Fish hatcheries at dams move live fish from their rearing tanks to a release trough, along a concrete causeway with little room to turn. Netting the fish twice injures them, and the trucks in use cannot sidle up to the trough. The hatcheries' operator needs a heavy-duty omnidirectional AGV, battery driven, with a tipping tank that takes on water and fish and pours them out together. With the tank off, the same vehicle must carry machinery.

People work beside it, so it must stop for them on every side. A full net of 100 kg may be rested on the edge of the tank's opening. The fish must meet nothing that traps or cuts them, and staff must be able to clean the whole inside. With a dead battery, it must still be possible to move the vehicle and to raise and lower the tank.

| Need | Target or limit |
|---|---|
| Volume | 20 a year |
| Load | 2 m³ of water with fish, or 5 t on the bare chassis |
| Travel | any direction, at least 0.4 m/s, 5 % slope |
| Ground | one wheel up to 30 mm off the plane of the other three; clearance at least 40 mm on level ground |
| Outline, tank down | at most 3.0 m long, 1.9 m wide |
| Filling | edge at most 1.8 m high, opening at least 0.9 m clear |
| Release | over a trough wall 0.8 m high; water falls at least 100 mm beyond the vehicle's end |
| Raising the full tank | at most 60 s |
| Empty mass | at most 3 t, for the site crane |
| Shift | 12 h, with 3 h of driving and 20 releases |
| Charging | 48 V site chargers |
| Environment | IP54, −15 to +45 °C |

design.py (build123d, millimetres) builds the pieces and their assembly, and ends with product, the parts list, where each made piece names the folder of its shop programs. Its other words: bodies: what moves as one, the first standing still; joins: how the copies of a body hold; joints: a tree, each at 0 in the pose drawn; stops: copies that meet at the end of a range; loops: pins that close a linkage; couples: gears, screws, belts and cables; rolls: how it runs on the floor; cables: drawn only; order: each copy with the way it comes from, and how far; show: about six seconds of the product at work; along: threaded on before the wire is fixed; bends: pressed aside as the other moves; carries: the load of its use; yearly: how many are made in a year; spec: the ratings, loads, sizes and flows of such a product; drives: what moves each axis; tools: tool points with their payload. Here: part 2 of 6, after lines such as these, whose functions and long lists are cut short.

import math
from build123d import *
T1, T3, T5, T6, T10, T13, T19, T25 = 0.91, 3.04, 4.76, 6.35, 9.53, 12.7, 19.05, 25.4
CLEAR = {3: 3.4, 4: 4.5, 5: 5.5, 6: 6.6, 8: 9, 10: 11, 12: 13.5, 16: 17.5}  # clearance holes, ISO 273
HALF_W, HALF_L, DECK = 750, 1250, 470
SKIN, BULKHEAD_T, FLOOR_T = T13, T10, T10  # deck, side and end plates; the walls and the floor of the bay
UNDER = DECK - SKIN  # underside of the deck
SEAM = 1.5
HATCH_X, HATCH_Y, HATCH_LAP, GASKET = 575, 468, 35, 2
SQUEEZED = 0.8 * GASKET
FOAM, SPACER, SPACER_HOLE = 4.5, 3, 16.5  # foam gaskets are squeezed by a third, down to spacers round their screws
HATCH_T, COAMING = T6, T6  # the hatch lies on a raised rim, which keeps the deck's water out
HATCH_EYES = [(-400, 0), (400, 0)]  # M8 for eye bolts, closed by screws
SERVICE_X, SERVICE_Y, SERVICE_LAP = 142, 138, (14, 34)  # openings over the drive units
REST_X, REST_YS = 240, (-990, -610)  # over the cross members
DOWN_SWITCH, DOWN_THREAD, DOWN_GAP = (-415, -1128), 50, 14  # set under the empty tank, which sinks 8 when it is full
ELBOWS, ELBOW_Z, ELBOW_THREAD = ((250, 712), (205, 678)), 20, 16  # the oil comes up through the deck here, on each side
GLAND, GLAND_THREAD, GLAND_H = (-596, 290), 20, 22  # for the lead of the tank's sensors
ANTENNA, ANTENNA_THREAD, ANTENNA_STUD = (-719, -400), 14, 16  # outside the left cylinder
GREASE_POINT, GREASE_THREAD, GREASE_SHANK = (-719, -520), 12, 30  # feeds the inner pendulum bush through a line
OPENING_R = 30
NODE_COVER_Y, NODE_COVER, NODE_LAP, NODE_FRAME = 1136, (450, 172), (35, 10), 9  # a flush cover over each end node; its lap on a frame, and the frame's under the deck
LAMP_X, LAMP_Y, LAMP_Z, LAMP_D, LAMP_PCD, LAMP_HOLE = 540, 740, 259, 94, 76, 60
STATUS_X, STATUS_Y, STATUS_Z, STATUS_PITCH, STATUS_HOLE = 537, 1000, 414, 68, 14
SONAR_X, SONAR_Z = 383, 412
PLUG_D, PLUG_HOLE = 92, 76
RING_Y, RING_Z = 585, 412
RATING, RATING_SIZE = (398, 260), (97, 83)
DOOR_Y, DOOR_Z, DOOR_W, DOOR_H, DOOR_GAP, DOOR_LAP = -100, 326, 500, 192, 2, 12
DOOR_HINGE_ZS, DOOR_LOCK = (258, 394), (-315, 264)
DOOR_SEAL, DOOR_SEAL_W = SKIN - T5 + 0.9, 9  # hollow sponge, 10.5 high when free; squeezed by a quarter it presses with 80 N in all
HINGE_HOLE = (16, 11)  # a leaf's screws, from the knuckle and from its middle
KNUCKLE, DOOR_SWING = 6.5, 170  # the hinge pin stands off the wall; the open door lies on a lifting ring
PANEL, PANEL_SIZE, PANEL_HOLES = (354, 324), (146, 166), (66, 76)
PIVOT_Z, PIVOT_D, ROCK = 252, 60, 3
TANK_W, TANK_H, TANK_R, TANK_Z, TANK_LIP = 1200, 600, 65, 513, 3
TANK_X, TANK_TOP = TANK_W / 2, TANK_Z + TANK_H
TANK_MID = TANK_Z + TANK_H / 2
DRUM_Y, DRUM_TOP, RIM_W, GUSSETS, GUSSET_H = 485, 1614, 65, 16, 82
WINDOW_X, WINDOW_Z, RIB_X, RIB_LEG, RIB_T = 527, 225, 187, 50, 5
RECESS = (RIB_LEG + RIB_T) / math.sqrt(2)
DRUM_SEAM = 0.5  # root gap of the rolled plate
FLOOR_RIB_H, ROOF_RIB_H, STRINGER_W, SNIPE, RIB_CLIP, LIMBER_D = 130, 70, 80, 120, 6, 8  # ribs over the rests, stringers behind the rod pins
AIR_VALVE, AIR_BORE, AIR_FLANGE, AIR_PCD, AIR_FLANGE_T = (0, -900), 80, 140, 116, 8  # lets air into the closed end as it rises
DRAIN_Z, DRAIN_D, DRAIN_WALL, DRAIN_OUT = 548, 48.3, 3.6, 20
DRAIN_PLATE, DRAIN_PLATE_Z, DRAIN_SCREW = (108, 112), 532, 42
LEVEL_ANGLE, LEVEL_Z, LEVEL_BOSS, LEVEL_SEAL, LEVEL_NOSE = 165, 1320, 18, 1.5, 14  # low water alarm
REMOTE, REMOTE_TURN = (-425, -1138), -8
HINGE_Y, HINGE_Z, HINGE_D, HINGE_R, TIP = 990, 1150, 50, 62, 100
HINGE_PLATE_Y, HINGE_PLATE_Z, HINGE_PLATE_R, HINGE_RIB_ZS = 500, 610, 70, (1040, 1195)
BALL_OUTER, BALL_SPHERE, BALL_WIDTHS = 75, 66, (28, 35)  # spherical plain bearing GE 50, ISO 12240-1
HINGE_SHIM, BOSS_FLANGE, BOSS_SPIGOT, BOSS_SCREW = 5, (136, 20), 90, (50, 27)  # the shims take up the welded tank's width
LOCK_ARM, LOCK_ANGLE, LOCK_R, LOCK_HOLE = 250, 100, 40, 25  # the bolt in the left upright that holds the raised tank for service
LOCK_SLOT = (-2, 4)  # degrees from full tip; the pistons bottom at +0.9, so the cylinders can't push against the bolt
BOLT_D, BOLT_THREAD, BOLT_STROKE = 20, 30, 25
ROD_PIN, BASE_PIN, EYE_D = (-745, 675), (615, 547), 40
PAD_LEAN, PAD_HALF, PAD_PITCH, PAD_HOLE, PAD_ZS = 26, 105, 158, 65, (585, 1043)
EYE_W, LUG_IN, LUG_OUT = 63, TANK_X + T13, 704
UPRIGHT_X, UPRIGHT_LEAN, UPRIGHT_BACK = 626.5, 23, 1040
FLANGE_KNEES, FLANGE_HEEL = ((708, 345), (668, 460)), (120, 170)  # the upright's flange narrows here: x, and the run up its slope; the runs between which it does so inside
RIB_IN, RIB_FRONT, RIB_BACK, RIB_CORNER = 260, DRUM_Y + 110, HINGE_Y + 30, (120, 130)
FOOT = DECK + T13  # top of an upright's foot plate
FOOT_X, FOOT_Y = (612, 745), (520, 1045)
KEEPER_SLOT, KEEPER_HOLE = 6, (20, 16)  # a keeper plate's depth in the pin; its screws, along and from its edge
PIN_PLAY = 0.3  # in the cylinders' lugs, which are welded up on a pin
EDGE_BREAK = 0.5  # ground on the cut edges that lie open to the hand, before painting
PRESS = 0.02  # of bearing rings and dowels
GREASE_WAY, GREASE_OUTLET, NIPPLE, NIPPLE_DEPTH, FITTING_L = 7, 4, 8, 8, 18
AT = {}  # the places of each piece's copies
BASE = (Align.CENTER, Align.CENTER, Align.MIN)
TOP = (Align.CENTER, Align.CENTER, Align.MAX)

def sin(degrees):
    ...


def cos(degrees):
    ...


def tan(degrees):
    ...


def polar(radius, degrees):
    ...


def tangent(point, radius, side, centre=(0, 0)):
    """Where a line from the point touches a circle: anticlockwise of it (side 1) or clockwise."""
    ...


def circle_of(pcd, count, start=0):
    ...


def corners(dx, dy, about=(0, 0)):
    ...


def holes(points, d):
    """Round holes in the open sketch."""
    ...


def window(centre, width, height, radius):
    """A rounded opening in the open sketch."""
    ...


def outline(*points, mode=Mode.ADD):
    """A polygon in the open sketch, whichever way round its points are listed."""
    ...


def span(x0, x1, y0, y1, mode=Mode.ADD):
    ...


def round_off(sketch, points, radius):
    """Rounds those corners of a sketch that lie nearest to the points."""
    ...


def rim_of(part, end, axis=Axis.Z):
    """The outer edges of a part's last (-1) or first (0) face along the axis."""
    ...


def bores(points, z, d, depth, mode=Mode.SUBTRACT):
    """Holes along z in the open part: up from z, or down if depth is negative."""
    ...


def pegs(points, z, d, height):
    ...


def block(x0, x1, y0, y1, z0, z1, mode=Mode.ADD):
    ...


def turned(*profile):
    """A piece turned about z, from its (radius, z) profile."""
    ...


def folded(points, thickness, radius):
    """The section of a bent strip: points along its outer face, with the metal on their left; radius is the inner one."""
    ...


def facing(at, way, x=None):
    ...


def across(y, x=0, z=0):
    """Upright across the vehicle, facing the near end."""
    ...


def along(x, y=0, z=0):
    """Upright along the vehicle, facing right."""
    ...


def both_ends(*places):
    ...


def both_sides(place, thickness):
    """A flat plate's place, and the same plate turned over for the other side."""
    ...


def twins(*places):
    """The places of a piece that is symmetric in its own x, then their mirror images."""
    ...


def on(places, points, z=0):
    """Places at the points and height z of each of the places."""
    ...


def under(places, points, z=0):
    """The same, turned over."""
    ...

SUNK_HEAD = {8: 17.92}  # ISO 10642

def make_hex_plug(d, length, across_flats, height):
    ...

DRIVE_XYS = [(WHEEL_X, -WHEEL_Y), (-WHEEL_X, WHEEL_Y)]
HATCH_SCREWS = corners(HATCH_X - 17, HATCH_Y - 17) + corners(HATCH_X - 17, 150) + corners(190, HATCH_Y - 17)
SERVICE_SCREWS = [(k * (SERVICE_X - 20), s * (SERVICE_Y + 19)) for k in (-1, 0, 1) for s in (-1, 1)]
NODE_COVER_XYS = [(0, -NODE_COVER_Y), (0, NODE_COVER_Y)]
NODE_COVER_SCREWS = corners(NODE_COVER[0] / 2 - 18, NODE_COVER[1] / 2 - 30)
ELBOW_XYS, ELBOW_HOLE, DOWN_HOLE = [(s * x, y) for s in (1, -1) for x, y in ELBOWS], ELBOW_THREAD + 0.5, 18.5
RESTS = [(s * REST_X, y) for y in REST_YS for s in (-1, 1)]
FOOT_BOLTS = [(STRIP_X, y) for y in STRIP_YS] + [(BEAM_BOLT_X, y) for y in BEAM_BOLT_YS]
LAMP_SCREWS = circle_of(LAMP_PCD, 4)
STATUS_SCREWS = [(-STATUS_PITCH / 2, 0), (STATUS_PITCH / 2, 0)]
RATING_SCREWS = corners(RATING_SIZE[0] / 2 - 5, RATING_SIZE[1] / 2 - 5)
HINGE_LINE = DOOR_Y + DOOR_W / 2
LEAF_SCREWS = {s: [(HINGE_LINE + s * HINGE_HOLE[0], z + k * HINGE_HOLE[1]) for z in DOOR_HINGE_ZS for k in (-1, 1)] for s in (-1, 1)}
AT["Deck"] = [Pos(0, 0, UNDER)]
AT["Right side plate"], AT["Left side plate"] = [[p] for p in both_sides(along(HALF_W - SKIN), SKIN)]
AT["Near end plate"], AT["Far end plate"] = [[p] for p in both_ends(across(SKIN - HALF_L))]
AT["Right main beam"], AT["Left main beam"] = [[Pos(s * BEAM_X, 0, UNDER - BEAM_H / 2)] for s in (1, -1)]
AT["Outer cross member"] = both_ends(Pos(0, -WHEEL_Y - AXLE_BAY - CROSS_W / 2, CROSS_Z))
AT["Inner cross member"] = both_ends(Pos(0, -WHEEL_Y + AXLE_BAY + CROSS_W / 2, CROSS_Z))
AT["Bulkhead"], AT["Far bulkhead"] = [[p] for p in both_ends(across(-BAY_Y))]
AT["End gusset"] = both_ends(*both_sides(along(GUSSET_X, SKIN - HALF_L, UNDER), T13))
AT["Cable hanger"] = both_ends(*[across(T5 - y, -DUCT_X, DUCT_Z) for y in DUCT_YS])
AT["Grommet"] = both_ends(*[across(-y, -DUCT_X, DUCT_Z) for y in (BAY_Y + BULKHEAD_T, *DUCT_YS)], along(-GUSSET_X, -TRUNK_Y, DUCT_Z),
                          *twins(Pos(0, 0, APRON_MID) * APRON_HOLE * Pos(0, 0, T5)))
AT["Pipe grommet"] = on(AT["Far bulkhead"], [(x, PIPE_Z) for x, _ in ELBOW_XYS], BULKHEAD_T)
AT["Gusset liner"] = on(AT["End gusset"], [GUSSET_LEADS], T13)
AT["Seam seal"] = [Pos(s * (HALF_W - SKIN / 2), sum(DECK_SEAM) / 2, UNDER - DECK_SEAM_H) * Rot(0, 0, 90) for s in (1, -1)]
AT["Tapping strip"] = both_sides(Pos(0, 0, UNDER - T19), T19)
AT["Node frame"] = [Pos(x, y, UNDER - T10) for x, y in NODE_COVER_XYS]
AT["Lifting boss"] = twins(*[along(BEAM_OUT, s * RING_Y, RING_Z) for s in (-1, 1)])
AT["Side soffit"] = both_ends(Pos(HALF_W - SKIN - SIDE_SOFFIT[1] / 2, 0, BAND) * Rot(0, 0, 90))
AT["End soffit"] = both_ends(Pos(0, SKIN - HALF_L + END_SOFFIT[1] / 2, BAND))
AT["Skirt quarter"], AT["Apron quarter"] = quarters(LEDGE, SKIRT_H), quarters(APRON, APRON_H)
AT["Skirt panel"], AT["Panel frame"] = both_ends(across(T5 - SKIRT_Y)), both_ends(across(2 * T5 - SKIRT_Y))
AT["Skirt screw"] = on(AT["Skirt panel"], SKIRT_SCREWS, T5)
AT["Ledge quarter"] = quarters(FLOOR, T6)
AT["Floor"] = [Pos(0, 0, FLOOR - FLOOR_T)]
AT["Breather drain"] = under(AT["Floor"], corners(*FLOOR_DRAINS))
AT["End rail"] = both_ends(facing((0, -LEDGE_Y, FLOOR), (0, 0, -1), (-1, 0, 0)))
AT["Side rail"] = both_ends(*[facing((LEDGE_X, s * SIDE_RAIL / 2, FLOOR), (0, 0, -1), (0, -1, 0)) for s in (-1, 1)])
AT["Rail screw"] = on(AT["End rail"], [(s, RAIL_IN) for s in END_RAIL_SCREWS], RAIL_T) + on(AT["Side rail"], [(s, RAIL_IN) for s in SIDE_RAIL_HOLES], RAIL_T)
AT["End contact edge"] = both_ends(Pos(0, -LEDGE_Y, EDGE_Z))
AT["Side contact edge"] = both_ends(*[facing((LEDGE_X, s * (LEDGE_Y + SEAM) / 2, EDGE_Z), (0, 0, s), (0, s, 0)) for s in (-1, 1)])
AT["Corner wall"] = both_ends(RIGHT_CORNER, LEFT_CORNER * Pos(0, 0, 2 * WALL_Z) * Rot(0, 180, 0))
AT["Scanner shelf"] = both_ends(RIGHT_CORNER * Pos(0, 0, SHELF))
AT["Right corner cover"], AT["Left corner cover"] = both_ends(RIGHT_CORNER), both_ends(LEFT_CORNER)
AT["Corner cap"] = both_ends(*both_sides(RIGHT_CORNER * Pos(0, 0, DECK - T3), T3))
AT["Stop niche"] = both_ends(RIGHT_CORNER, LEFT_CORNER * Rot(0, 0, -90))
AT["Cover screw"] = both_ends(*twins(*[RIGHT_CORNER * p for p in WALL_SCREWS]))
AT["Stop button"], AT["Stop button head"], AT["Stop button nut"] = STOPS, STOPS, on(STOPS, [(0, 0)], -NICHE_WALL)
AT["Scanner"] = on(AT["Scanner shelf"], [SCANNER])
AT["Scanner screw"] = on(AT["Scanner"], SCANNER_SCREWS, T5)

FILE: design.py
def make_access_plug():
    with BuildPart() as plug:
        with BuildSketch(Plane.XZ):
            with BuildLine():
                r = PLUG_HOLE / 2
                Polyline((0, 7), (0, 3), (r - 2.5, 1), (r - 2.5, -SKIN - 5.5), (r - 1, -SKIN - 5.5), (r + 0.6, -SKIN - 0.7), (r + 0.6, -SKIN - 0.1),
                         (r - 0.2, -SKIN - 0.1), (r - 0.2, 0), (PLUG_D / 2, 0), (PLUG_D / 2, 1.5))
                RadiusArc((PLUG_D / 2, 1.5), (0, 7), -200)
            make_face()
        revolve(axis=Axis.Z)
    return plug.part


def make_rating_plate():
    with BuildPart() as plate:
        with BuildSketch():
            RectangleRounded(*RATING_SIZE, 3)
            holes(RATING_SCREWS, CLEAR[3])
        extrude(amount=T1)
    return plate.part


LINK_OUT, LIFTING_STUD = 53, 38


def make_lifting_swivel():
    with BuildPart() as swivel:
        Cylinder(26, 33, align=BASE)
        fillet(swivel.edges().sort_by(Axis.Z)[-1], 5)
        Cylinder(12, LIFTING_STUD, align=TOP)
        with BuildSketch(Plane.YZ):
            with Locations((0, LINK_OUT)):
                Circle(24)
            span(-20, 20, 30, LINK_OUT)
            holes([(0, LINK_OUT)], 23.5)
        extrude(amount=9, both=True)
    return swivel.part


def make_lifting_link():
    with BuildPart() as link:
        with BuildLine(Plane.XY.offset(LINK_OUT)) as path:
            FilletPolyline((-22.1, 0.7), (22.1, 0.7), (22.1, -83), (-22.1, -83), radius=22, close=True)
        with BuildSketch(Plane(origin=path.wire() @ 0, z_dir=path.wire() % 0)):
            Circle(8.8)
        sweep(path=path.wire())
    return link.part


def make_door():
    with BuildPart() as door:
        with BuildSketch():
            with Locations((DOOR_Y, DOOR_Z)):
                RectangleRounded(DOOR_W - 2 * DOOR_GAP, DOOR_H - 2 * DOOR_GAP, 4)
            holes(LEAF_SCREWS[-1], 5)
            holes([DOOR_LOCK], 22.3)
        extrude(amount=T5)
        chamfer(rim_of(door, 0) + rim_of(door, -1), EDGE_BREAK)
    return door.part


def make_door_frame():
    """Behind a door's opening."""
    with BuildPart() as frame:
        with BuildSketch():
            RectangleRounded(DOOR_W + 30, DOOR_H + 30, 6)
            window((0, 0), DOOR_W - 2 * DOOR_LAP + 4, DOOR_H - 2 * DOOR_LAP, 6)
        extrude(amount=T3)
    return frame.part


def make_door_seal():
    wall = 1.5
    with BuildPart() as seal:
        for inset, mode in ((0, Mode.ADD), (wall, Mode.SUBTRACT)):
            with BuildSketch(Plane.XY.offset(inset)):
                for edge, how in ((1 + inset, Mode.ADD), (1 + DOOR_SEAL_W - inset, Mode.SUBTRACT)):
                    RectangleRounded(DOOR_W - 2 * edge, DOOR_H - 2 * edge, DOOR_SEAL_W + 5 - edge, mode=how)
            extrude(amount=DOOR_SEAL - 2 * inset, mode=mode)
        fillet(seal.edges().group_by(Axis.Z)[-1], 3)
        with Locations(across(1 + DOOR_SEAL_W - DOOR_H / 2, 0, DOOR_SEAL / 2)):
            Cylinder(1, 2 * wall, align=BASE, mode=Mode.SUBTRACT)  # its vent
    return seal.part


def make_hinge_leaf(side):
    """The knuckle stands along y; the fixed leaf (side 1) has its two ends, the door's leaf its middle."""
    with BuildPart() as leaf:
        block(side * 7, side * 26, -20, 20, 0, 5)
        fillet(leaf.edges().filter_by(Axis.Z).group_by(Axis.X)[-1 if side > 0 else 0], 4)
        for y0, y1 in [(-20, -10.2), (10.2, 20)] if side > 0 else [(-10, 10)]:
            block(0, side * 7, y0, y1, 0.5, 5)
            with Locations(across((y0 + y1) / 2, 0, KNUCKLE)):
                Cylinder(6, y1 - y0)
        with Locations(across(0, 0, KNUCKLE)):
            Cylinder(2.5, 21) if side > 0 else Cylinder(2.55, 21, mode=Mode.SUBTRACT)
        bores([(side * HINGE_HOLE[0], k * HINGE_HOLE[1]) for k in (-1, 1)], 0, CLEAR[5], 5)
    return leaf.part


LOCK_CAM = SKIN + T3  # the cam bears on the back of the door's frame


def make_lock_body():
    with BuildPart() as body:
        Cylinder(14, 4, align=BASE)
        Cylinder(11, LOCK_CAM, align=TOP)
        Cylinder(5.05, 2 * LOCK_CAM, mode=Mode.SUBTRACT)
    return body.part


def make_lock_knob():
    with BuildPart() as knob:
        with BuildSketch(Plane.XY.offset(7)):
            SlotOverall(52, 9)  # the wing
        extrude(amount=15)
        fillet(knob.edges().group_by(Axis.Z)[-1], 3)
        pegs([(0, 0)], 4, 26, 7)
        pegs([(0, 0)], 4, 10, -4 - LOCK_CAM)
    return knob.part


def make_lock_cam():
    with BuildPart() as cam:
        with BuildSketch(Plane.XY.offset(-LOCK_CAM - 2.8)) as tongue:
            with Locations((-16, 0)):
                SlotCenterToCenter(32, 26)
        extrude(amount=2.8, taper=75)  # the ramp that draws the door in
        extrude(tongue.sketch, amount=-1.5)
    return cam.part


def make_operator_panel():
    with BuildPart() as panel:
        with BuildSketch():
            RectangleRounded(*PANEL_SIZE, 6)
            holes(corners(*PANEL_HOLES), CLEAR[4])
        extrude(amount=5)
        block(-55, 55, -65, 65, 4.2, 5, Mode.SUBTRACT)  # the screen
        block(-56, 56, -66, 66, -34, 0)
    return panel.part


def round_the_band(x, y, z):
    """Two places on each end plate and two on each side plate."""
    return both_ends(*twins(across(-HALF_L, x, z), along(HALF_W, -y, z)))


DOOR_FACES = both_sides(along(HALF_W - T5), T5)
HINGES = [along(HALF_W, HINGE_LINE, z) for z in DOOR_HINGE_ZS] + [facing((-HALF_W, HINGE_LINE, z), (-1, 0, 0), (0, 1, 0)) for z in DOOR_HINGE_ZS]
LOCKS = [facing((s * HALF_W, *DOOR_LOCK), (s, 0, 0), (0, 1, 0)) for s in (1, -1)]
AT["Lamp"] = AT["Lamp lens"] = round_the_band(LAMP_X, LAMP_Y, LAMP_Z)
AT["Status lamp"] = AT["Status lens"] = round_the_band(STATUS_X, STATUS_Y, STATUS_Z)
AT["Operator panel"] = [along(HALF_W, *PANEL)]
AT["Lamp screw"] = on(AT["Lamp"], LAMP_SCREWS, 5) + on(AT["Status lamp"], STATUS_SCREWS, 4) + on(AT["Operator panel"], corners(*PANEL_HOLES), 5)
AT["Sonar"] = both_ends(*twins(across(-HALF_L, SONAR_X, SONAR_Z)))
AT["Access plug"] = [across(-HALF_L, 0, PIVOT_Z)]
AT["Rating plate"] = [across(-HALF_L, *RATING)]
AT["Rating plate screw"] = on(AT["Rating plate"], RATING_SCREWS, T1)
AT["Lifting swivel"] = AT["Lifting link"] = twins(*[along(HALF_W, s * RING_Y, RING_Z) for s in (-1, 1)])
AT["Door"] = DOOR_FACES
AT["Door frame"] = both_sides(along(HALF_W - SKIN - T3, DOOR_Y, DOOR_Z), T3)
AT["Door seal"] = twins(along(HALF_W - SKIN, DOOR_Y, DOOR_Z))
AT["Fixed leaf"] = AT["Door leaf"] = HINGES
AT["Fixed leaf screw"], AT["Door leaf screw"] = [on(HINGES, [(s * HINGE_HOLE[0], k * HINGE_HOLE[1]) for k in (-1, 1)], 5) for s in (1, -1)]
AT["Lock body"] = AT["Lock knob"] = AT["Lock cam"] = LOCKS
AT["Lock nut"] = on(LOCKS, [(0, 0)], -T5)


# ---------------------------------------------------------------- deck covers
# They come off under the raised tank, which the bolt in the left upright holds. Without power, the hand pump raises it
def make_hatch(thickness, screw, ring=False):
    with BuildPart() as hatch:
        with BuildSketch():
            RectangleRounded(2 * HATCH_X, 2 * HATCH_Y, 15)
            holes(HATCH_SCREWS, screw)
            if ring:
                window((0, 0), 2 * (HATCH_X - HATCH_LAP), 2 * (HATCH_Y - HATCH_LAP), OPENING_R)
            else:
                holes(HATCH_EYES, 8)
        extrude(amount=thickness)
        if not ring:
            chamfer(rim_of(hatch, 0) + rim_of(hatch, -1), EDGE_BREAK)
    return hatch.part


def make_drive_cover(thickness, ring=False):
    with BuildPart() as cover:
        with BuildSketch():
            RectangleRounded(2 * (SERVICE_X + SERVICE_LAP[0]), 2 * (SERVICE_Y + SERVICE_LAP[1]), 15)
            holes(SERVICE_SCREWS, CLEAR[6])
            if ring:
                window((0, 0), 2 * SERVICE_X, 2 * SERVICE_Y, OPENING_R)
        extrude(amount=thickness)
        if not ring:
            chamfer(rim_of(cover, -1), EDGE_BREAK)
    return cover.part


def make_node_cover():
    """Flush with the deck, on a bead of sealant; an eye bolt in its middle lifts it."""
    with BuildPart() as cover:
        with BuildSketch():
            RectangleRounded(*[size - 2 * SEAM for size in NODE_COVER], 15 - SEAM)
            holes(NODE_COVER_SCREWS, CLEAR[8])
            holes([(0, 0)], 10)
        extrude(amount=SKIN)
        with Locations(*[(x, y, SKIN) for x, y in NODE_COVER_SCREWS]):
            CounterSinkHole(CLEAR[8] / 2, SUNK_HEAD[8] / 2, counter_sink_angle=90)
    return cover.part


ELBOW_SHANK, ELBOW_OUT = 38, 36


def make_deck_elbow():
    """ISO 8434-1 bulkhead elbow 10 L, with the hose's nut toward +x."""
    with BuildPart() as elbow:
        add(make_hex_plug(ELBOW_THREAD, ELBOW_SHANK, 22, 8))
        block(-9, 9, -9, 9, 8, ELBOW_Z + 9)
        with Locations(along(0, 0, ELBOW_Z)):
            Cylinder(ELBOW_THREAD / 2, ELBOW_OUT, align=BASE)
        with BuildSketch(Plane(along(ELBOW_OUT, 0, ELBOW_Z))):
            RegularPolygon(9.5, 6, major_radius=False)
        extrude(amount=-16)
    return elbow.part


def make_gland():
    """EN 62444."""
    with BuildPart() as gland:
        pegs([(0, 0)], 0, 22, GLAND_H)
        fillet(gland.edges().sort_by(Axis.Z)[-1], 5)
        add(make_hex_plug(GLAND_THREAD, 10, 24, 14))
        bores([(0, 0)], -10, 6.4, GLAND_H + 10)
    return gland.part


def make_antenna():
    """Its foot has a seal, and its lead leaves through the stud."""
    with BuildPart() as antenna:
        Cone(13, 9, 85, align=BASE)
        fillet(antenna.edges().sort_by(Axis.Z)[-1], 6)
        add(make_hex_plug(ANTENNA_THREAD, ANTENNA_STUD, 27, 8))
    return antenna.part


AT["Coaming"], AT["Hatch gasket"], AT["Hatch"] = [[Pos(0, 0, DECK + z)] for z in (0, COAMING, COAMING + SPACER)]
AT["Hatch spacer"], AT["Hatch eye screw"] = on(AT["Hatch gasket"], HATCH_SCREWS), on(AT["Hatch"], HATCH_EYES, HATCH_T)
AT["Hatch screw"] = on(AT["Hatch"], HATCH_SCREWS, HATCH_T)
AT["Drive cover gasket"], AT["Drive cover"] = [[Pos(x, y, DECK + z) for x, y in DRIVE_XYS] for z in (0, SQUEEZED)]
AT["Drive cover screw"] = on(AT["Drive cover"], SERVICE_SCREWS, T5)
AT["Node cover"] = [Pos(x, y, UNDER) for x, y in NODE_COVER_XYS]
AT["Node cover screw"] = on(AT["Node cover"], NODE_COVER_SCREWS, SKIN)
AT["Tank rest"] = [Pos(x, y, DECK) for x, y in RESTS]
AT["Down switch"], AT["Down switch nut"] = [Pos(*DOWN_SWITCH, TANK_Z - DOWN_GAP - 8)], [Pos(*DOWN_SWITCH, z) for z in (DECK + 4, UNDER)]
AT["Deck elbow"] = [Pos(x, y, DECK) * Rot(0, 0, 180 * (x < 0)) for x, y in ELBOW_XYS]
AT["Elbow nut"] = on(AT["Deck elbow"], [(0, 0)], -SKIN)
AT["Gland"], AT["Antenna"], AT["Grease point"] = [[Pos(*at, DECK)] for at in (GLAND, ANTENNA, GREASE_POINT)]


# ---------------------------------------------------------------- tank
SHELL_NEAR = -HALF_L - TANK_LIP
IN_X, IN_Z, IN_R = TANK_X - T5, TANK_H / 2 - T5, TANK_R - T5  # the shell's inside
THROAT = TANK_X - TANK_R - 15  # radius of the opening under the collar
FRAME_R = 6  # inner bend radius of the end frame
FRAME_BEND = (FRAME_R + T5) * tan(22.5)
RETURN = RECESS * math.sqrt(2) - T5  # the frame's sloping return, which ends on the end wall
IN_NEAR = RECESS + T5 - HALF_L  # the end wall's inside
LIMBERS = [(IN_NEAR + 20 + 16 * i, 12 + 16 * j) for i in range(4) for j in range(2)]  # drain holes in the ribs; how the smallest fish fare at them is to be tested
RIB_END, RIB_BEVEL = DRUM_Y + math.sqrt(IN_X ** 2 - REST_X ** 2), 60  # where a floor rib meets the drum


def make_tank_half(left, dressed=True):
    with BuildPart() as half:
        with BuildSketch(Plane.XZ.offset(-DRUM_Y)):
            add(folded([(0, TANK_Z), (TANK_X, TANK_Z), (TANK_X, TANK_TOP), (0, TANK_TOP)], T5, IN_R))
        extrude(amount=DRUM_Y - SHELL_NEAR)
        bores([(0, DRUM_Y)], TANK_TOP, 2 * THROAT, -T5)
        bores([AIR_VALVE], TANK_TOP, AIR_BORE, -T5)
        if dressed:  # the lip at the near end, and the opening under the collar
            throat = half.edges().filter_by(GeomType.CIRCLE).filter_by(lambda edge: edge.radius > THROAT - 1)
            chamfer(rim_of(half, 0, Axis.Y).sort_by(Axis.X)[2:] + throat, EDGE_BREAK)
        if left:
            mirror(about=Plane.YZ, mode=Mode.REPLACE)
    return half.part


def make_drum():
    """Collar and round far end in one rolled plate, seamed at the back. Its near half rides on the shell."""
    saddle = 27  # degrees over which it follows the shell's rounded shoulder
    shoulder = [(IN_X * sin(a - saddle / 2), TANK_TOP - TANK_R + math.sqrt(TANK_R ** 2 - (IN_X * cos(a) - TANK_X + TANK_R) ** 2) + 0.05) for a in range(-1, saddle + 2, 1)]
    with BuildPart() as drum:
        with BuildSketch(Plane.XY.offset(TANK_Z)):
            Circle(TANK_X)
            Circle(IN_X, mode=Mode.SUBTRACT)
            span(-DRUM_SEAM / 2, DRUM_SEAM / 2, 0, TANK_X, Mode.SUBTRACT)
        extrude(amount=DRUM_TOP - TANK_Z)
        with BuildSketch(Plane.XY.offset(TANK_Z)):
            outline((0, 0), polar(2 * TANK_X, -saddle), (0, -2 * TANK_X), polar(2 * TANK_X, 180 + saddle))
        extrude(amount=TANK_H, mode=Mode.SUBTRACT)
        for side in (1, -1):
            with BuildPart(mode=Mode.SUBTRACT):
                with BuildSketch(Plane(origin=(0, 0, 0), x_dir=(-side * sin(saddle / 2), -cos(saddle / 2), 0), z_dir=(-cos(saddle / 2), side * sin(saddle / 2), 0))):
                    with BuildLine():
                        Spline(*shoulder)
                        Polyline(shoulder[-1], (shoulder[-1][0], TANK_Z), (shoulder[0][0], TANK_Z), shoulder[0])
                    make_face()
                extrude(amount=-side * 2 * TANK_X)
                with BuildSketch():
                    outline((0, 0), (side * 2 * TANK_X, 0), (side * 2 * TANK_X * cos(saddle), -2 * TANK_X * sin(saddle)))
                extrude(amount=DRUM_TOP, mode=Mode.INTERSECT)
        with Locations(LEVEL):
            Cylinder(LEVEL_NOSE / 2 + 0.25, 20, mode=Mode.SUBTRACT)
        chamfer(drum.edges().filter_by(GeomType.CIRCLE).group_by(Axis.Z)[0].filter_by(lambda edge: edge.radius > IN_X + 1), EDGE_BREAK)  # its foot, outside
    return drum.part


def make_drum_floor():
    with BuildPart() as floor:
        with BuildSketch():
            Circle(IN_X)
            span(-TANK_X, TANK_X, -TANK_X, 0, Mode.SUBTRACT)
        extrude(amount=T5)
    return floor.part


def make_corner_filler():
    """Closes the step between the shell's rounded corner and the drum."""
    with BuildPart() as filler:
        with BuildSketch():
            span(0, IN_R, -IN_R, 0)
            holes([(0, 0)], 2 * (IN_R - T5))
        extrude(amount=T5)
    return filler.part


def make_rim():
    with BuildPart() as rim:
        with BuildSketch():
            Circle(TANK_X + RIM_W)
            holes([(0, 0)], 2 * IN_X)
        extrude(amount=T6)
        chamfer(rim_of(rim, 0) + rim.edges().group_by(Axis.Z)[-1], EDGE_BREAK)
    return rim.part


def make_rim_gusset():
    with BuildPart() as gusset:
        with BuildSketch():
            outline((0, 0), (RIM_W - 3, 0), (RIM_W - 3, -5), (5, -GUSSET_H), (0, -GUSSET_H))
        extrude(amount=T6)
    return gusset.part


def make_end_wall():
    with BuildPart() as wall:
        with BuildSketch():
            RectangleRounded(2 * IN_X, 2 * IN_Z, IN_R)
            holes([(0, DRAIN_Z - TANK_MID)], DRAIN_D + 0.4)
        extrude(amount=T5)
    return wall.part


def make_floor_rib():
    """From the end wall to the drum, where it is bevelled for the weld. Its top edge is dressed round for the fish."""
    with BuildPart() as rib:
        with BuildSketch():
            span(IN_NEAR, RIB_END, 0, FLOOR_RIB_H)
            holes([(IN_NEAR, 0)], 2 * RIB_CLIP)  # clears the end wall's seam
            holes(LIMBERS, LIMBER_D)  # the outer lanes drain through them
        extrude(amount=T10)
        with BuildSketch(Plane.XZ):
            for z in (0, T10):
                outline((RIB_END - T10 / 2 / tan(RIB_BEVEL), z), (RIB_END, z), (RIB_END, T10 / 2))
        extrude(amount=-FLOOR_RIB_H, mode=Mode.SUBTRACT)
    return rib.part


def make_sniped_rib(end, height, thickness):
    """From the end wall along the roof or a side; its far end slopes down to the shell."""
    with BuildPart() as rib:
        with BuildSketch():
            outline((IN_NEAR, 0), (end, 0), (end, 10), (end - SNIPE, height), (IN_NEAR, height))
            holes([(IN_NEAR, 0)], 2 * RIB_CLIP)
            holes(LIMBERS, LIMBER_D)
        extrude(amount=thickness)
    return rib.part


ROOF_RIB_END, AIR_SCREWS = DRUM_Y - math.sqrt(THROAT ** 2 - REST_X ** 2) - 10, circle_of(AIR_PCD, 4, 45)


def make_air_flange(thickness, screw):
    with BuildPart() as flange:
        with BuildSketch():
            Circle(AIR_FLANGE / 2)
            holes([(0, 0)], AIR_BORE)
            holes(AIR_SCREWS, screw)
        extrude(amount=thickness)
    return flange.part


def make_air_valve():
    """The water holds its disc shut; suction opens it, and air comes in under the hood."""
    with BuildPart() as valve:
        add(turned((0, 10), (AIR_BORE / 2, 10), (AIR_BORE / 2, 0), (47, 0), (47, 18), (36, 18), (36, 30), (50, 30), (50, 35), (42, 40), (0, 40)))
        add(make_air_flange(AIR_FLANGE_T, CLEAR[8]))
    return valve.part


def frame_bar(width, half_window, half_face):
    """A bar of the end frame along x: its face lies on z = 0 from the window's edge at y = 0, and its return slopes down to the end wall."""
    slope = Plane(origin=(0, 0, 0), x_dir=(1, 0, 0), z_dir=(0, -1, 1))
    with BuildPart() as bar:
        with BuildSketch(Plane.YZ):
            add(folded([(width, 0), (0, 0), (-RETURN * cos(45), -RETURN * sin(45))], T5, FRAME_R))
        extrude(amount=half_window - FRAME_BEND * cos(45), both=True)
        with BuildSketch(slope):
            for s in (-1, 1):
                outline((s * (half_window - FRAME_BEND * cos(45)), -FRAME_BEND), (s * half_window, -FRAME_BEND),
                        (s * half_window, -RETURN), (s * (half_window - RETURN * cos(45)), -RETURN))
        extrude(amount=-T5, mode=Mode.SUBTRACT)
        with BuildSketch():
            span(-half_face, half_face, FRAME_BEND, width)
        extrude(amount=-T5)
    return bar.part


def make_frame_rail(drain):
    width = IN_Z - WINDOW_Z
    with BuildPart() as rail:
        add(frame_bar(width, WINDOW_X, IN_X))
        fillet(rail.edges().filter_by(Axis.Z).group_by(Axis.Y)[-1], IN_R)
        if drain:
            bores([(0, TANK_MID - WINDOW_Z - DRAIN_Z)], 0, DRAIN_D + 0.4, -T5)
    return rail.part


def make_frame_post():
    return frame_bar(IN_X - WINDOW_X, WINDOW_Z, WINDOW_Z + FRAME_BEND)


def make_end_rib():
    """An angle on its toes, mitred to the frame's returns."""
    with BuildPart() as rib:
        with BuildSketch():
            outline((0, 0), (RIB_LEG, 0), (RIB_LEG, RIB_T), (RIB_T, RIB_T), (RIB_T, RIB_LEG), (0, RIB_LEG))
        extrude(amount=WINDOW_Z, both=True)
        for s in (-1, 1):
            split(bisect_by=Plane(origin=(0, 0, s * WINDOW_Z), z_dir=(cos(45), cos(45), s)), keep=Keep.BOTTOM)
    return rib.part


DRAIN_PIPE = DRAIN_OUT + RECESS + T5


def make_drain_pipe():
    with BuildPart() as pipe:
        with BuildSketch():
            Circle(DRAIN_D / 2)  # 1 1/2 inch pipe
            holes([(0, 0)], DRAIN_D - 2 * DRAIN_WALL)
        extrude(amount=DRAIN_PIPE)
    return pipe.part


def make_drain_plate(thickness, screw, bore=0):
    with BuildPart() as plate:
        with BuildSketch():
            RectangleRounded(*DRAIN_PLATE, 8)
            holes(corners(DRAIN_SCREW, DRAIN_SCREW), screw)
            if bore:
                holes([(0, DRAIN_Z - DRAIN_PLATE_Z)], bore)
        extrude(amount=thickness)
    return plate.part


def make_drain_plug():
    """Fills the drain pipe up to the end wall's inside, so that no fish gets into it. It is screwed to the drain cover."""
    r = DRAIN_D / 2 - DRAIN_WALL - 1
    return turned((0, -DRAIN_PIPE), (r, -DRAIN_PIPE), (r, 0), (4, 0), (4, -16), (0, -16))


def make_level_switch():
    with BuildPart() as switch:
        with BuildSketch():
            RegularPolygon(12, 6, major_radius=False)
        extrude(amount=10)
        Cylinder(8, LEVEL_BOSS, align=TOP)
        Cylinder(LEVEL_NOSE / 2, LEVEL_BOSS + LEVEL_SEAL + T5, align=TOP)  # ends flush with the drum's inside
    return switch.part


def make_level_boss():
    """Tapped M16 x 1.5, with a flat face for the bonded seal."""
    return turned((8, 0), (15.5, 0), (16, 0.5), (16, LEVEL_BOSS - 0.5), (15.5, LEVEL_BOSS), (8, LEVEL_BOSS))


def make_seal_lip():
    """The rubber in a bonded seal; it stands 0.22 proud until steel meets steel."""
    return turned((8.35, 0.45), (8.7, -0.22), (9, -0.22), (9.65, 0), (9.65, LEVEL_SEAL), (9, LEVEL_SEAL + 0.22), (8.7, LEVEL_SEAL + 0.22), (8.35, LEVEL_SEAL - 0.45))


def make_remote():
    with BuildPart() as remote:
        block(-104, 104, -50, 50, 0, 62)
        fillet(remote.edges().filter_by(Axis.Z), 6)
        for s in (-1, 1):
            block(104, 114, s * 22, s * 30, 6, 62)  # these shield the stop button
        with BuildSketch(Plane.XY.offset(62)):
            RectangleRounded(228, 100, 6)
        extrude(amount=22)
    return remote.part


def make_remote_stop():
    with BuildPart() as button:
        pegs([(0, 0)], 5, 36, 8)
        fillet(button.edges().sort_by(Axis.Z)[-1], 3)
        pegs([(0, 0)], 0, 22, 5)
    return button.part


def make_remote_guard():
    """The control face with its two sticks and the end hoops."""
    with BuildPart() as guard:
        block(-110, 110, -48, 48, 84, 86)
        for s in (-1, 1):
            with BuildSketch(Plane.YZ.offset(s * 104)):
                with BuildLine():
                    Polyline((-62, 120), (-50, 86), (50, 86), (62, 120))
                    RadiusArc((62, 120), (-62, 120), -170)
                make_face()
                outline((-40, 86), (40, 86), (47, 112), (0, 119), (-47, 112), mode=Mode.SUBTRACT)
            extrude(amount=7, both=True)
        with Locations((-55, 0, 86), (55, 0, 86)):
            Cone(16, 6, 14, align=BASE)
        pegs([(-55, 0), (55, 0)], 100, 16, 20)
    return guard.part


def make_remote_rail():
    with BuildPart() as rail:
        with BuildSketch(Plane.YZ):
            Circle(5)
        extrude(amount=97, both=True)
    return rail.part


LEVEL = facing((*polar(TANK_X, LEVEL_ANGLE), LEVEL_Z), (*polar(1, LEVEL_ANGLE), 0))
DRUM = Pos(0, DRUM_Y, 0)
END_FACE = across(-HALF_L, 0, TANK_MID)
AT["Right tank half"], AT["Left tank half"], AT["Drum"] = [Location()], [Location()], [DRUM]
AT["Drum floor"] = [DRUM * Pos(0, 0, TANK_Z)]
AT["Corner filler"] = both_sides(across(DRUM_Y + T5, TANK_X - TANK_R, TANK_Z + TANK_R), T5)
AT["Rim"] = [DRUM * Pos(0, 0, DRUM_TOP)]
AT["Rim gusset"] = [DRUM * Rot(0, 0, 360 * k / GUSSETS - 90) * across(T6 / 2, TANK_X - 0.04, DRUM_TOP) for k in range(GUSSETS)]
AT["End wall"] = [END_FACE * Pos(0, 0, -RECESS - T5)]
AT["Roof rib"] = [facing((s * REST_X + T6 / 2, 0, TANK_TOP - T5), (-1, 0, 0), (0, 1, 0)) for s in (1, -1)]
AT["Stringer"] = both_sides(Pos(IN_X, 0, ROD_PIN[1] - T10 / 2) * Rot(0, 0, 90), T10)
AT["Floor rib"] = [along(s * REST_X - T10 / 2, 0, TANK_Z + T5) for s in (1, -1)]
AT["Air flange"], AT["Air gasket"], AT["Air valve"] = [[Pos(*AIR_VALVE, TANK_TOP + z)] for z in (0, T13, T13 + SQUEEZED)]
AT["Air valve screw"] = on(AT["Air valve"], AIR_SCREWS, AIR_FLANGE_T)
AT["Top frame rail"], AT["Bottom frame rail"] = [[END_FACE * Rot(0, 0, a) * Pos(0, WINDOW_Z, 0)] for a in (0, 180)]
AT["Frame post"] = [END_FACE * Rot(0, 0, a) * Pos(0, WINDOW_X, 0) for a in (270, 90)]
AT["End rib"] = [Pos(s * RIB_X, -HALF_L, TANK_MID) * Rot(0, 0, 45) for s in (-1, 1)]
AT["Drain pipe"] = [across(IN_NEAR, 0, DRAIN_Z)]
DRAIN_FACE = across(-HALF_L - DRAIN_OUT, 0, DRAIN_PLATE_Z)
AT["Drain flange"], AT["Drain gasket"], AT["Drain cover"] = [[DRAIN_FACE * Pos(0, 0, z)] for z in (-T13, 0, SQUEEZED)]
AT["Drain screw"] = on(AT["Drain cover"], corners(DRAIN_SCREW, DRAIN_SCREW) + [(0, DRAIN_Z - DRAIN_PLATE_Z)], T6)  # the last one holds the plug
AT["Drain plug"] = [across(-HALF_L - DRAIN_OUT, 0, DRAIN_Z)]
AT["Level boss"] = [DRUM * LEVEL * Pos(0, 0, -0.04)]
AT["Level seal ring"] = AT["Level seal lip"] = on(AT["Level boss"], [(0, 0)], LEVEL_BOSS)
AT["Level switch"] = on(AT["Level seal ring"], [(0, 0)], LEVEL_SEAL)
AT["Remote"] = AT["Remote guard"] = [Pos(*REMOTE, TANK_TOP) * Rot(0, 0, REMOTE_TURN)]
AT["Remote rail"] = on(AT["Remote"], [(0, -54), (0, 54)], 116)
AT["Remote stop"] = [AT["Remote"][0] * along(104, 0, 32)]


# ---------------------------------------------------------------- tipping gear
BRACKET = facing((TANK_X, *ROD_PIN), (1, 0, 0), (0, cos(PAD_LEAN), -sin(PAD_LEAN)))  # x to the far end, y up the pad, z outward

CHEEK_AT, BRACKET_BACK, BRACKET_ROOT, BRACKET_TIP = LUG_OUT - T13 - TANK_X, -58, (-112, 88), 50
BRACKET_GUSSETS = (BRACKET_ROOT[1], 26, 4.2), (T10 / 2, 0, 0), (BRACKET_ROOT[0] + 9, -36, 0)  # place up the pad, lean, and lift of the heel
BRACKET_OUT, LUG_R = CHEEK_AT - T13, 38
UPRIGHT_FRONT = HINGE_Y - (HINGE_Z - FOOT) * tan(UPRIGHT_LEAN) - HINGE_R / cos(UPRIGHT_LEAN)
FLANGE_L = (HINGE_Z + HINGE_R * sin(UPRIGHT_LEAN) - FOOT) / cos(UPRIGHT_LEAN)
BOSS_D, BUSH_WALL, BUSH_L, BUSH_FLANGE = 96, 5, 48, 3
BALL_X, BOSS_SCREWS = UPRIGHT_X - HINGE_SHIM - BALL_WIDTHS[1] / 2, corners(*BOSS_SCREW)
BOLT_AT = HINGE_Y + LOCK_ARM * cos(LOCK_ANGLE), HINGE_Z + LOCK_ARM * sin(LOCK_ANGLE)
TILT_SENSOR, TILT_PITCH = (470, 960), 60
CLOSED = math.dist(ROD_PIN, BASE_PIN)
BORE, ROD_D, BARREL_D, STROKE = 60, 45, 70, 1050
BORE_START, PISTON_L, RESERVE = 120, 50, 8  # the stroke that is left when the tank lies on its rests
BASE_CAP_D, BASE_CAP_START = 56, 30  # the barrel's solid base is narrower than its eye, so that it swings clear between the foot lugs
TUBE_START, TUBE_END = 65, CLOSED - 55  # from the base pin


def keeper_screws(d, turn=0, about=(0, 0)):
    """The screws of a keeper plate that lies on the -y side of a pin, turned about the pin."""
    y = KEEPER_SLOT - d / 2 - KEEPER_HOLE[1]
    return [(about[0] + x * cos(turn) - y * sin(turn), about[1] + x * sin(turn) + y * cos(turn)) for x in (-KEEPER_HOLE[0], KEEPER_HOLE[0])]


def make_keeper():
    with BuildPart() as keeper:
        with BuildSketch():
            with Locations((0, -15)):
                RectangleRounded(2 * KEEPER_HOLE[0] + 28, 30, 4)
            holes([(s * KEEPER_HOLE[0], -KEEPER_HOLE[1]) for s in (-1, 1)], CLEAR[8])
        extrude(amount=T6)
    return keeper.part


PIN_STUB, PIN_UNDER, SLOT_W = 14, 0.1, 6.6


def make_pin(d, grip, greased=()):
    """z = 0 is the face of the lug that carries the keeper plate. greased: the z of an end with a nipple, and of its outlet into a bush."""
    r = (d - PIN_UNDER) / 2
    with BuildPart() as pin:
        add(turned((0, -grip), (r - 1, -grip), (r, 2 - grip), (r, PIN_STUB - 1), (r - 1, PIN_STUB), (0, PIN_STUB)))
        block(-r, r, -r - 1, KEEPER_SLOT - d / 2 + 0.1, -0.1, SLOT_W - 0.1, Mode.SUBTRACT)
        for end, outlet in greased:
            bores([(0, 0)], end, NIPPLE, math.copysign(NIPPLE_DEPTH, outlet - end))
            bores([(0, 0)], end, GREASE_WAY, outlet - end + math.copysign(GREASE_OUTLET, outlet - end))
            with Locations(along(0, 0, outlet)):
                Cylinder(GREASE_OUTLET / 2, r, align=BASE, mode=Mode.SUBTRACT)
    return pin.part


def make_grease_nipple():
    """DIN 71412 A."""
    with BuildPart() as nipple:
        add(turned((0, -5.5), (NIPPLE / 2, -5.5), (NIPPLE / 2, 3), (2.4, 5), (2.4, 6), (3.25, 7.5), (3.25, 8.3), (2, 10), (0, 10)))
        with BuildSketch():
            RegularPolygon(4.5, 6, major_radius=False)
        extrude(amount=3)
    return nipple.part


def make_grease_point():
    """A nipple on a bulkhead fitting for a 6 mm line."""
    with BuildPart() as point:
        add(make_hex_plug(GREASE_THREAD, GREASE_SHANK, 17, 8))
        with Locations((0, 0, 8)):
            add(make_grease_nipple())
    return point.part


BUSH_PRESS, BUSH_PLAY = 0.09, 0.1


def make_bush(d):
    """Pressed in up to its flange, which stands on z = 0."""
    r, seat = (d + BUSH_PLAY) / 2, d / 2 + BUSH_WALL + BUSH_PRESS / 2
    return turned((r + 0.5, -BUSH_L), (seat - 0.5, -BUSH_L), (seat, 1.5 - BUSH_L), (seat, 0), (d / 2 + 14, 0), (d / 2 + 14, BUSH_FLANGE),
                  (r + 1, BUSH_FLANGE), (r, BUSH_FLANGE - 1), (r, 0.5 - BUSH_L))


def make_boss(d, length):
    """The seat of the bushes for a pin of that size."""
    r, o = d / 2 + BUSH_WALL, BOSS_D / 2
    return turned((r, 1), (r + 1, 0), (o - 1, 0), (o, 1), (o, length - 1), (o - 1, length), (r + 1, length), (r, length - 1))


def make_hinge_boss():
    """Screwed to the inside of a hinge plate, on z = 0. The bearing is pressed in from outside, up to a shoulder."""
    seat, spigot, rim, back = (BALL_OUTER - PRESS) / 2, BOSS_SPIGOT / 2 - 0.1, BOSS_FLANGE[0] / 2, -BOSS_FLANGE[1]
    shoulder, top = BALL_X - TANK_X - BALL_WIDTHS[0] / 2, BALL_X - TANK_X + BALL_WIDTHS[0] / 2 + 1
    with BuildPart() as boss:
        add(turned((seat - 4, back), (rim - 1, back), (rim, back + 1), (rim, 0), (spigot, 0), (spigot, top - 1), (spigot - 1, top),
                   (seat + 1, top), (seat, top - 1), (seat, shoulder), (seat - 4, shoulder)))
        bores(BOSS_SCREWS, 0, CLEAR[12], back)
    return boss.part


def make_hinge_race():
    with BuildPart() as race:
        Cylinder(BALL_OUTER / 2, BALL_WIDTHS[0])
        chamfer(race.edges().filter_by(GeomType.CIRCLE), 1)
        Sphere(BALL_SPHERE / 2 + 0.04, mode=Mode.SUBTRACT)
    return race.part


def make_hinge_ball():
    with BuildPart() as ball:
        Sphere(BALL_SPHERE / 2)
        Cylinder(BALL_SPHERE, BALL_WIDTHS[1], mode=Mode.INTERSECT)
        Cylinder(HINGE_D / 2, BALL_WIDTHS[1], mode=Mode.SUBTRACT)
    return ball.part


BOLT_COLLAR, BOLT_BODY = (10, 6), 48  # where the collar stops, and its thickness; length outside the upright


def make_bolt_body():
    with BuildPart() as body:
        add(make_hex_plug(BOLT_THREAD, BOLT_STROKE, 36, 12))
        pegs([(0, 0)], 0, BOLT_THREAD + 2, BOLT_BODY)
        bores([(0, 0)], BOLT_COLLAR[0], BOLT_D + 0.05, -BOLT_COLLAR[0] - BOLT_STROKE)
        bores([(0, 0)], BOLT_COLLAR[0], 26, BOLT_STROKE + BOLT_COLLAR[1])
        bores([(0, 0)], 0, 12.05, BOLT_BODY)
    return body.part


def make_bolt():
    """It bears only what lowers the tank: the empty tank's weight and 30 bar on the rod side, 12 kN in all."""
    r, collar, knob = BOLT_D / 2, BOLT_COLLAR[0] + BOLT_STROKE, BOLT_BODY + BOLT_STROKE + 0.5
    return turned((0, -BOLT_STROKE), (r - 1.5, -BOLT_STROKE), (r, 2 - BOLT_STROKE), (r, collar), (12.9, collar), (12.9, collar + BOLT_COLLAR[1]), (6, collar + BOLT_COLLAR[1]),
                  (6, knob), (13, knob), (13, knob + 8), (21, knob + 12), (21, knob + 18), (18, knob + 21), (0, knob + 21))


def make_bracket_pad():
    low, high = [(z - ROD_PIN[1]) / cos(PAD_LEAN) for z in PAD_ZS]
    with BuildPart() as pad:
        with BuildSketch() as plan:
            outline(*[(x, y + x * tan(PAD_LEAN)) for x, y in ((-PAD_HALF, low), (PAD_HALF, low), (PAD_HALF, high), (-PAD_HALF, high))])
            fillet(plan.vertices(), 8)
            holes([(0, PAD_PITCH), (0, 2 * PAD_PITCH)], PAD_HOLE)
            holes([(0, 0)], EYE_D + PIN_PLAY)
        extrude(amount=T13)
        mouths = pad.edges().filter_by(GeomType.CIRCLE).filter_by(lambda edge: edge.is_closed and edge.arc_center.Y > PAD_PITCH / 2)
        chamfer(rim_of(pad, 0) + rim_of(pad, -1) + mouths, EDGE_BREAK)
    return pad.part


def make_bracket_lug(outer):
    with BuildPart() as lug:
        with BuildSketch():
            Circle(LUG_R)
            low, high = [(BRACKET_BACK if outer else BRACKET_BACK + T13, s * BRACKET_TIP) for s in (-1, 1)]
            outline(low, tangent(low, LUG_R, 1), tangent(high, LUG_R, -1), high)
            holes([(0, 0)], EYE_D + PIN_PLAY)
            if outer:
                holes(keeper_screws(EYE_D, -90), 8)
        extrude(amount=T13)
    return lug.part


def make_bracket_wall():
    with BuildPart() as wall:
        with BuildSketch():
            outline((BRACKET_ROOT[0], 0), (BRACKET_ROOT[1], 0), (BRACKET_TIP, BRACKET_OUT), (-BRACKET_TIP, BRACKET_OUT))
        extrude(amount=T13)
    return wall.part


def make_bracket_gusset():
    with BuildPart() as gusset:
        with BuildSketch():
            outline((0, 0), (-PAD_HALF - BRACKET_BACK - 2, 0), (-8, BRACKET_OUT), (0, BRACKET_OUT))
        extrude(amount=T10)
    return gusset.part


def make_hinge_plate(lock):
    hinge, toe, top = (HINGE_Y, HINGE_Z), (HINGE_PLATE_Y + 120, HINGE_PLATE_Z), HINGE_Z + HINGE_PLATE_R
    with BuildPart() as plate:
        with BuildSketch():
            with Locations(hinge):
                Circle(HINGE_PLATE_R)
            outline((HINGE_PLATE_Y, HINGE_PLATE_Z), toe, tangent(toe, HINGE_PLATE_R, 1, hinge), (HINGE_Y, top), (HINGE_PLATE_Y, top))
            if lock:  # the bolt drops into this slot at full tip
                first, last = [LOCK_ANGLE + TIP + a for a in LOCK_SLOT]
                SlotArc(CenterArc(hinge, LOCK_ARM, first, last - first, mode=Mode.PRIVATE), LOCK_HOLE, mode=Mode.SUBTRACT)
            holes([hinge], BOSS_SPIGOT)
            holes(corners(*BOSS_SCREW, hinge), 12)
        extrude(amount=T19)
        inner, outer = (rim_of(plate, end) for end in ((-1, 0) if lock else (0, -1)))
        chamfer(outer + inner.sort_by(Axis.X)[1:], EDGE_BREAK)  # its inner front edge is welded to the drum
    return plate.part


def make_lock_quadrant():
    """Butt-welded on the lock plate and dressed flush. A bolt that isn't parked rides on it, all the way to the slot."""
    reach = LOCK_ARM + LOCK_R
    with BuildPart() as quadrant:
        with BuildSketch():
            Circle(reach)
            span(-reach, 0, HINGE_PLATE_R, reach, Mode.INTERSECT)
        extrude(amount=T19)
        chamfer(rim_of(quadrant, 0) + rim_of(quadrant, -1), EDGE_BREAK)
    return quadrant.part


def make_hinge_rib(sensor):
    """Ties a hinge plate to the drum."""
    with BuildPart() as rib:
        with BuildSketch():
            outline((TANK_X, RIB_FRONT), (TANK_X, RIB_BACK - RIB_CORNER[1]), (TANK_X - RIB_CORNER[0], RIB_BACK), (RIB_IN, RIB_BACK), (RIB_IN, RIB_FRONT))
            holes([(0, DRUM_Y)], TANK_W)
            if sensor:
                holes([(TILT_SENSOR[0] + s * TILT_PITCH / 2, TILT_SENSOR[1]) for s in (-1, 1)], 5)
        extrude(amount=T13)
        chamfer((rim_of(rib, 0) + rim_of(rib, -1)).filter_by(GeomType.LINE), EDGE_BREAK)
    return rib.part


def make_upright_foot():
    with BuildPart() as foot:
        with BuildSketch() as plan:
            span(*FOOT_X, *FOOT_Y)
            fillet(plan.vertices(), 8)
            holes(FOOT_BOLTS, CLEAR[16])
        extrude(amount=T13)
        chamfer(rim_of(foot, 0) + rim_of(foot, -1), EDGE_BREAK)
    return foot.part


def make_upright_plate(lock):
    hinge, front, back = (HINGE_Y, HINGE_Z), (UPRIGHT_FRONT, FOOT), (UPRIGHT_BACK, FOOT)
    shoulders = tangent(back, HINGE_R, 1, hinge), tangent(front, HINGE_R, -1, hinge)
    with BuildPart() as plate:
        with BuildSketch():
            with Locations(hinge):
                Circle(HINGE_R)
            outline(front, back, *shoulders)
            if lock:  # a horn for the bolt
                with Locations(BOLT_AT):
                    Circle(LOCK_R)
                outline(shoulders[1], shoulders[0], tangent(shoulders[0], LOCK_R, 1, BOLT_AT), tangent(shoulders[1], LOCK_R, -1, BOLT_AT))
                holes([BOLT_AT], BOLT_THREAD)
            holes([hinge], HINGE_D)
        extrude(amount=T25)
        chamfer((rim_of(plate, 0) + rim_of(plate, -1)).filter_by(lambda edge: edge.center().Y > FOOT + 1), EDGE_BREAK)
    return plate.part


def make_upright_flange():
    with BuildPart() as flange:
        with BuildSketch():
            outline((LUG_IN, 0), (FLANGE_KNEES[0][0], 0), *FLANGE_KNEES, (UPRIGHT_X + T25 + 4, FLANGE_L), (UPRIGHT_X, FLANGE_L), (UPRIGHT_X, FLANGE_HEEL[1]), (LUG_IN, FLANGE_HEEL[0]))
        extrude(amount=T13)
        chamfer(rim_of(flange, 0) + rim_of(flange, -1), EDGE_BREAK)
    return flange.part


def make_upright_doubler():
    with BuildPart() as doubler:
        with BuildSketch():
            Circle(HINGE_R - 8)
            holes([(0, 0)], HINGE_D)
            holes(keeper_screws(HINGE_D), 8)
        extrude(amount=T13)
    return doubler.part


def make_foot_lug(outer):
    front, top = BASE_PIN[0] - 49, BASE_PIN[1] + 39
    flange = UPRIGHT_FRONT - T13 / cos(UPRIGHT_LEAN)
    with BuildPart() as lug:
        with BuildSketch() as plan:
            outline((front, FOOT), (flange, FOOT), (flange + (top - FOOT) * tan(UPRIGHT_LEAN), top), (front, top))
            round_off(plan, [(front, top)], 12)
            holes([BASE_PIN], EYE_D + PIN_PLAY)
            if outer:
                holes(keeper_screws(EYE_D, -90, BASE_PIN), 8)
        extrude(amount=T13)
    return lug.part


PORTS, PORT_DROP, PORT_FACE = (110, 150), 64, 22  # along the barrel, under it, and to each side
PORT_THREAD, PORT_PITCH, PORT_DEPTH, SWIVEL_L = 16.66, 1.337, 12, 36  # G3/8, ISO 1179-1


def port(x, side):
    """A port's face, on the +y (1) or -y side of the barrel."""
    return facing((x, side * PORT_FACE, -PORT_DROP), (0, side, 0), (1, 0, 0))


def cylinder_eye(x):
    with Locations(across(0, x)):
        Cylinder(31, EYE_W)
        Cylinder(EYE_D / 2 + 0.02, EYE_W, mode=Mode.SUBTRACT)


def make_cylinder_barrel():
    """Along x from its base pin, with the counterbalance valves in a block underneath. Both ports open on each side of it; the outer pair is plugged."""
    with BuildPart() as barrel:
        with Locations(along(TUBE_START)):
            Cylinder(BARREL_D / 2, TUBE_END - TUBE_START, align=BASE)
        chamfer(barrel.edges().filter_by(GeomType.CIRCLE), 2)
        with Locations(along(BASE_CAP_START)):
            Cylinder(BASE_CAP_D / 2, TUBE_START - BASE_CAP_START, align=BASE)
        block(20, 32, -20, 20, -20, 20)
        cylinder_eye(0)
        block(PORTS[0] - 18, PORTS[1] + 18, -PORT_FACE, PORT_FACE, -PORT_DROP - 14, -20)
        with Locations(*[port(x, side) for x in PORTS for side in (-1, 1)]):
            Cylinder(PORT_THREAD / 2, PORT_DEPTH + 2, align=TOP, mode=Mode.SUBTRACT)
        with Locations(along(BORE_START)):
            Cylinder(BORE / 2, STROKE + PISTON_L, align=BASE, mode=Mode.SUBTRACT)
            Cylinder(ROD_D / 2 + 0.05, CLOSED, align=BASE, mode=Mode.SUBTRACT)
    return barrel.part


def make_cylinder_rod():
    with BuildPart() as rod:
        with Locations(along(BORE_START + RESERVE)):
            Cylinder(BORE / 2 - 0.05, PISTON_L, align=BASE)
            Cylinder(ROD_D / 2, CLOSED - BORE_START - RESERVE - 24, align=BASE)
        cylinder_eye(CLOSED)
    return rod.part


def make_hose_swivel():
    """It turns under pressure, so that the hose isn't twisted as the barrel swings; with the hose's nut."""
    with BuildPart() as swivel:
        add(make_hex_plug(PORT_THREAD, PORT_DEPTH, 22, 12))
        pegs([(0, 0)], 0, 19, SWIVEL_L)
    return swivel.part


def on_brackets(place, thickness):
    return both_sides(BRACKET * place, thickness)


RAM = Vector(0, ROD_PIN[0] - BASE_PIN[0], ROD_PIN[1] - BASE_PIN[1]).normalized()
AT["Bracket pad"] = on_brackets(Location(), T13)
AT["Bracket lug"] = on_brackets(Pos(0, 0, T13), T13)
AT["Bracket cheek"] = on_brackets(Pos(0, 0, CHEEK_AT), T13)
AT["Bracket wall"] = on_brackets(along(BRACKET_BACK, 0, T13), T13)
AT["Bracket gusset"] = [p for y, lean, z in BRACKET_GUSSETS for p in on_brackets(Pos(BRACKET_BACK, y, T13 + z) * Rot(90 + lean, 0, 0), T10)]
AT["Hinge plate"], AT["Lock plate"] = [[p] for p in both_sides(along(TANK_X), T19)]
AT["Lock quadrant"] = on(AT["Lock plate"], [(HINGE_Y, HINGE_Z)])
RIBS = [p for z in HINGE_RIB_ZS for p in both_sides(Pos(0, 0, z), T13)]
AT["Hinge rib"], AT["Sensor rib"] = RIBS[:3], RIBS[3:]
AT["Hinge boss"] = twins(along(TANK_X, HINGE_Y, HINGE_Z))
AT["Boss screw"] = under(AT["Hinge boss"], BOSS_SCREWS, -BOSS_FLANGE[1])
AT["Hinge race"] = AT["Hinge ball"] = twins(along(BALL_X, HINGE_Y, HINGE_Z))
AT["Hinge shim"] = on(AT["Hinge ball"], [(0, 0)], BALL_WIDTHS[1] / 2)
AT["Upright foot"] = both_sides(Pos(0, 0, DECK), T13)
AT["Upright plate"], AT["Lock upright"] = [[p] for p in both_sides(along(UPRIGHT_X), T25)]
AT["Bolt body"] = AT["Bolt"] = [facing((-UPRIGHT_X - T25, *BOLT_AT), (-1, 0, 0), (0, 1, 0))]
AT["Upright flange"] = both_sides(across(UPRIGHT_FRONT, 0, FOOT) * Rot(-UPRIGHT_LEAN, 0, 0), T13)
AT["Upright doubler"] = twins(along(UPRIGHT_X + T25, HINGE_Y, HINGE_Z))
AT["Inner foot lug"], AT["Outer foot lug"] = both_sides(along(LUG_IN), T13), both_sides(along(LUG_OUT - T13), T13)
AT["Foot bolt"] = twins(*[Pos(x, y, FOOT) for x, y in FOOT_BOLTS])
AT["Hinge pin"] = on(AT["Upright doubler"], [(0, 0)], T13)
AT["Base pin"] = twins(along(LUG_OUT, *BASE_PIN) * Rot(0, 0, -90))
AT["Rod pin"] = twins(BRACKET * Pos(0, 0, LUG_OUT - TANK_X) * Rot(0, 0, -90))
HINGE_FACE = UPRIGHT_X + T25 + T13
HINGE_GRIP, BASE_GRIP, ROD_GRIP = HINGE_FACE - TANK_X + BOSS_FLANGE[1] + 2, LUG_OUT - LUG_IN + 2, LUG_OUT - TANK_X - 1
